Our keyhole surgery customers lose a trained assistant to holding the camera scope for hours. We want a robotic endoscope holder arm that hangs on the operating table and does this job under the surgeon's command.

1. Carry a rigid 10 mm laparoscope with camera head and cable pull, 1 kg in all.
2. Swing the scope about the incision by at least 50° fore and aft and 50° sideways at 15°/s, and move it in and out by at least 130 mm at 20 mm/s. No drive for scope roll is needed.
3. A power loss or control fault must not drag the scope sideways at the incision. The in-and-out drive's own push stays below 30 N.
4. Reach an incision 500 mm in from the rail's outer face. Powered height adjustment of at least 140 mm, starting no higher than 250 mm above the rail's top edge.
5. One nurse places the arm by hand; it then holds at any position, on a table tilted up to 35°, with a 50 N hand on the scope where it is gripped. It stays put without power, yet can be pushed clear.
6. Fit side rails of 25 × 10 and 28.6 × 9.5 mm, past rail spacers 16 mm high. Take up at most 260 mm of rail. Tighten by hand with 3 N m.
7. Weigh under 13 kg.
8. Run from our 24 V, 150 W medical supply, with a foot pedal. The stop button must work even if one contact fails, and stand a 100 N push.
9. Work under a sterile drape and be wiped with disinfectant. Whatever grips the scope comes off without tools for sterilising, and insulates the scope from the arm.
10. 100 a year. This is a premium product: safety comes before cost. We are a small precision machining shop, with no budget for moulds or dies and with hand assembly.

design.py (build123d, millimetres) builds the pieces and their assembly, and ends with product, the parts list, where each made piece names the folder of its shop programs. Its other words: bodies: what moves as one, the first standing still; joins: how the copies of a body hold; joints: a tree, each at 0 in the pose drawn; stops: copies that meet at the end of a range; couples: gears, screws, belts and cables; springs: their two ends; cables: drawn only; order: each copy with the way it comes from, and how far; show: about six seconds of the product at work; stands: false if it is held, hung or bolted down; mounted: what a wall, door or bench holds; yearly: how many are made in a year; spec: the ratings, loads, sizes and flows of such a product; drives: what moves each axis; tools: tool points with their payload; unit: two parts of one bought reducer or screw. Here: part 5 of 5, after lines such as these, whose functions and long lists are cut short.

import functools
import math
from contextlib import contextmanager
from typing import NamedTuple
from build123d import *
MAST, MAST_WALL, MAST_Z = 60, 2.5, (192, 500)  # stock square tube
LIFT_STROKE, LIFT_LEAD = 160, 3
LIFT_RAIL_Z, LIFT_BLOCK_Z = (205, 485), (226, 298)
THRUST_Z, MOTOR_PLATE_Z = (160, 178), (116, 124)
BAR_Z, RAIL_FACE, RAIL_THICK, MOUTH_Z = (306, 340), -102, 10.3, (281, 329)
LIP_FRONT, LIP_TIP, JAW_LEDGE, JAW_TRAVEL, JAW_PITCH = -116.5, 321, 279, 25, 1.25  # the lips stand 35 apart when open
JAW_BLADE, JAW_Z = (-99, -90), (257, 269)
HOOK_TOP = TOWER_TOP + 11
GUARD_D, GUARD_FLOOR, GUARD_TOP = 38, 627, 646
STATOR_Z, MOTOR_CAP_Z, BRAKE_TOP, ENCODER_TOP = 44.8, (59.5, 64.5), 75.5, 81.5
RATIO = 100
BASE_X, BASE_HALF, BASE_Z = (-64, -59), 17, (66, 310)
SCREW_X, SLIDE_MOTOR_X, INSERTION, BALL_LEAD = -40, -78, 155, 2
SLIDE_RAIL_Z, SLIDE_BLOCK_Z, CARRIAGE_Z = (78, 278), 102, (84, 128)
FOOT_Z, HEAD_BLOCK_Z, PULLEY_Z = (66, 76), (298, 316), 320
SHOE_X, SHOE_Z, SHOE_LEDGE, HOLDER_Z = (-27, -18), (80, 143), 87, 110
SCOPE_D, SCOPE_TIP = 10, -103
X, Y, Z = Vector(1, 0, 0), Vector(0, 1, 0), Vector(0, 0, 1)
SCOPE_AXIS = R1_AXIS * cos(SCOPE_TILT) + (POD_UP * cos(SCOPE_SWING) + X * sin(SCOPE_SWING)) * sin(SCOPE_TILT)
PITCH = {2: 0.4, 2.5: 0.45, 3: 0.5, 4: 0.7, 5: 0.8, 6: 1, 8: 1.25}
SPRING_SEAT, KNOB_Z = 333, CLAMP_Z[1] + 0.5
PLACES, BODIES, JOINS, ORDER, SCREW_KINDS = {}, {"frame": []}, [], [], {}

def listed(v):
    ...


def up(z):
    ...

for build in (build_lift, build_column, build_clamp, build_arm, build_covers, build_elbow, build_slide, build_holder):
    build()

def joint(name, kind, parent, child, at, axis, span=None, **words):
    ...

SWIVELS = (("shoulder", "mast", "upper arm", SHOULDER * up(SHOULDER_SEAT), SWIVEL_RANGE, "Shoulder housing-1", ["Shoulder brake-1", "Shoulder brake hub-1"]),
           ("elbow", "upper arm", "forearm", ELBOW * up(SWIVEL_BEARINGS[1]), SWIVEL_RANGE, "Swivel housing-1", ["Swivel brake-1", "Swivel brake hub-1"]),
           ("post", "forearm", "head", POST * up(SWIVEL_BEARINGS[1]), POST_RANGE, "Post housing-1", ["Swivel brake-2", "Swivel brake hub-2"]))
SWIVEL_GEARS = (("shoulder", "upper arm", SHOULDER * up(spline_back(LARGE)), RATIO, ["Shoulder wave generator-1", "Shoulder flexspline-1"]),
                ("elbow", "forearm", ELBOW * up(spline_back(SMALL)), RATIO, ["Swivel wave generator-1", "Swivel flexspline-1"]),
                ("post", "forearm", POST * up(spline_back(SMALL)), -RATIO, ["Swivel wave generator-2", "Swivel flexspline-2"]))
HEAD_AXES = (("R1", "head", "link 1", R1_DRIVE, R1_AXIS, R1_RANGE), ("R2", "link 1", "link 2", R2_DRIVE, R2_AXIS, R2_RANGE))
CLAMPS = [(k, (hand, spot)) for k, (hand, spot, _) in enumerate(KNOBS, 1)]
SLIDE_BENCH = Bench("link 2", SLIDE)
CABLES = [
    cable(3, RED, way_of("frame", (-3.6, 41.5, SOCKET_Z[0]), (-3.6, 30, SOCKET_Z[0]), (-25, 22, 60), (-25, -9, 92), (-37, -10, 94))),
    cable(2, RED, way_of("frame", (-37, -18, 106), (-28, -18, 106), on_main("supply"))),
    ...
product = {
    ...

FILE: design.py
    "joints": [
        *[joint(hand + " knob", "hinge", "frame", hand + " knob", (x, y, HOOK_TOP), -Z, (0, 360 * JAW_TRAVEL / JAW_PITCH)) for _, (hand, (x, y)) in CLAMPS],
        *[joint(hand + " jaw", "slide", "frame", hand + " jaw", (x, y, BAR_Z[0]), Z, (0, JAW_TRAVEL)) for _, (hand, (x, y)) in CLAMPS],
        joint("lift", "slide", "frame", "mast", (0, -MAST / 2, sum(LIFT_BLOCK_Z) / 2), Z, (0, LIFT_STROKE)),
        joint("lift screw", "hinge", "frame", "lift screw", Z * THRUST_Z[1], Z),
        *[joint(name, "hinge", parent, child, place.position, Z, span, holds_by=brake) for name, parent, child, place, span, _, brake in SWIVELS],
        *[joint(name + " rotor", "hinge", arm, name + " rotor", place.position, Z) for name, arm, place, *_ in SWIVEL_GEARS],
        # R2 ends 10 degrees short of the links' stretched pose. The controller halts 2 degrees before each stop, and keeps the scope within 70 degrees of upright.
        *[joint(name, "hinge", parent, child, place.position, axis, span) for name, parent, child, place, axis, span in HEAD_AXES],
        *[joint(name + " rotor", "hinge", child, name + " rotor", (place * up(STATOR_Z)).position, axis) for name, _, child, place, axis, _ in HEAD_AXES],
        joint("insertion", "slide", "link 2", "carriage", SLIDE_BENCH.spot(BASE_X[1] + 5, 0, SLIDE_BLOCK_Z), SCOPE_AXIS, (0, INSERTION)),
        joint("ball screw", "hinge", "link 2", "ball screw", SLIDE_BENCH.spot(SCREW_X, 0, HEAD_BLOCK_Z[1]), SCOPE_AXIS),
        joint("slide motor", "hinge", "link 2", "slide motor", SLIDE_BENCH.spot(SLIDE_MOTOR_X, 0, BASE_Z[1]), SCOPE_AXIS),
        joint("scope screw", "screw", "carriage", "scope screw", SLIDE_BENCH.spot(0, 15, HOLDER_Z), SLIDE_BENCH.way(Y), (0, 360 * 14), pitch=PITCH[5], comes_out=True),
        joint("scope", "slide", "carriage", "scope", SLIDE_BENCH.spot(0, 0, HOLDER_Z), SCOPE_AXIS, (0, HOLDER_Z + 15 - SCOPE_TIP), comes_out=True, after={"scope screw": 360},
              holds_by=["Scope pad-1", "Endoscope-1"]),
    ],
    "stops": [
        *[{"joint": hand + " jaw", "at": at, "between": [f"Jaw-{k}", other]} for k, (hand, _) in CLAMPS for at, other in ((0, f"Stop washer-{k}"), (JAW_TRAVEL, f"Hook-{k}"))],
        *[{"joint": name, "at": end, "between": [f"Stop pin-{k}", housing]} for k, (name, *_, span, housing, _) in enumerate(SWIVELS, 1) for end in span],
        *[{"joint": name, "at": end, "between": [f"Drive stop pin-{k}", plate]} for k, ((name, *_, span), plate) in enumerate(zip(HEAD_AXES, ("Head bracket-1", "Link 1-1")), 1) for end in span],
        {"joint": "lift", "at": 0, "between": ["Lift block-1", "Cap screw M6x8-1"]},
        {"joint": "lift", "at": LIFT_STROKE, "between": ["Lift block-2", "Cap screw M6x8-3"]},
        {"joint": "insertion", "at": 0, "between": ["Carriage-1", "Buffer-1"]},
        {"joint": "insertion", "at": INSERTION, "between": ["Cap screw M3x10-4", "Buffer-2"]},
    ],
    "couples": [
        *[{"follows": hand + " jaw", "drive": hand + " knob", "ratio": JAW_PITCH / 360, "between": [f"Jaw-{k}", f"Spindle-{k}"]} for k, (hand, _) in CLAMPS],
        {"follows": "lift screw", "drive": "lift", "ratio": -360 / LIFT_LEAD, "between": ["Lead screw-1", "Lead nut-1"], "unit": True},
        *[{"follows": name + " rotor", "drive": name, "ratio": ratio, "between": pair, "unit": True} for name, _, _, ratio, pair in SWIVEL_GEARS],
        *[{"follows": name + " rotor", "drive": name, "ratio": RATIO, "between": [f"Wave generator-{k}", f"Flexspline-{k}"], "unit": True} for k, (name, *_) in enumerate(HEAD_AXES, 1)],
        {"follows": "ball screw", "drive": "insertion", "ratio": -360 / BALL_LEAD, "between": ["Ball screw-1", "Ball nut-1"], "unit": True},
        {"follows": "slide motor", "drive": "ball screw", "between": ["Pulley-2", "Pulley-1"], "belt": "Belt-1"},
    ],
    "springs": [{"copy": f"Jaw spring-{k}", "from": [hand + " jaw", [x, y, JAW_Z[1]]], "to": ["frame", [x, y, SPRING_SEAT]]} for k, (hand, (x, y)) in CLAMPS],
    "drives": [
        {"joint": "lift", "by": ["Lift motor-1", "Lift motor shaft-1"], "rated": 400, "peak": 600, "speed": 12, "brake": False},  # 0.6 N m on Tr12 x 3 at 35%; the thread locks itself
        *[{"joint": name, "by": [f"Stator-{k}", f"Rotor-{k}"], "rated": 5, "peak": 11, "speed": 15, "brake": True} for k, (name, *_) in enumerate(HEAD_AXES, 1)],  # the reducer's ratings; the motor gives 0.1 x 100 x 60% = 6
        {"joint": "insertion", "by": ["Slide motor-1", "Slide motor shaft-1"], "rated": 75, "peak": 150, "speed": 20, "brake": True},  # 0.03 N m on a lead of 2 at 80%; its board lets it push with 25 N
    ],
    "tools": [{"on": "Scope clamp-1", "at": SLIDE_BENCH.spot(0, 0, HOLDER_Z), "payload_kg": 1}],
    "cables": CABLES,
    "order": ORDER,
    "show": [
        {"move": {"lift": 90, "shoulder": 25, "elbow": -40, "post": 15}, "seconds": 1.5},
        {"move": {"R1": -35, "R2": 25}, "seconds": 1.2},
        {"move": {"insertion": 100}, "seconds": 1},
        {"move": {"R1": 5, "R2": -12, "insertion": 20}, "seconds": 1.3},
        {"move": {"lift": 0, "shoulder": 0, "elbow": 0, "post": 0, "R1": 0, "R2": 0, "insertion": 0}, "seconds": 1.5},
    ],
    "stands": False,
    "mounted": ["Hook-1", "Hook-2"],
    "spec": {
        "grams": 10000,
        "volts": 24,
        "watts": 150,
        "loads": [
            {"on": "Scope clamp-1", "newtons": 50, "way": listed(-Z), "at": SLIDE_BENCH.spot(0, 0, HOLDER_Z)},  # a hand on the scope
            {"on": "Stop button-1", "newtons": 100, "way": listed(-Z), "at": listed(Z * (GUARD_FLOOR + 18))},
            *[{"joint": hand + " knob", "newton_metres": 3} for _, (hand, _) in CLAMPS],
        ],
    },
}
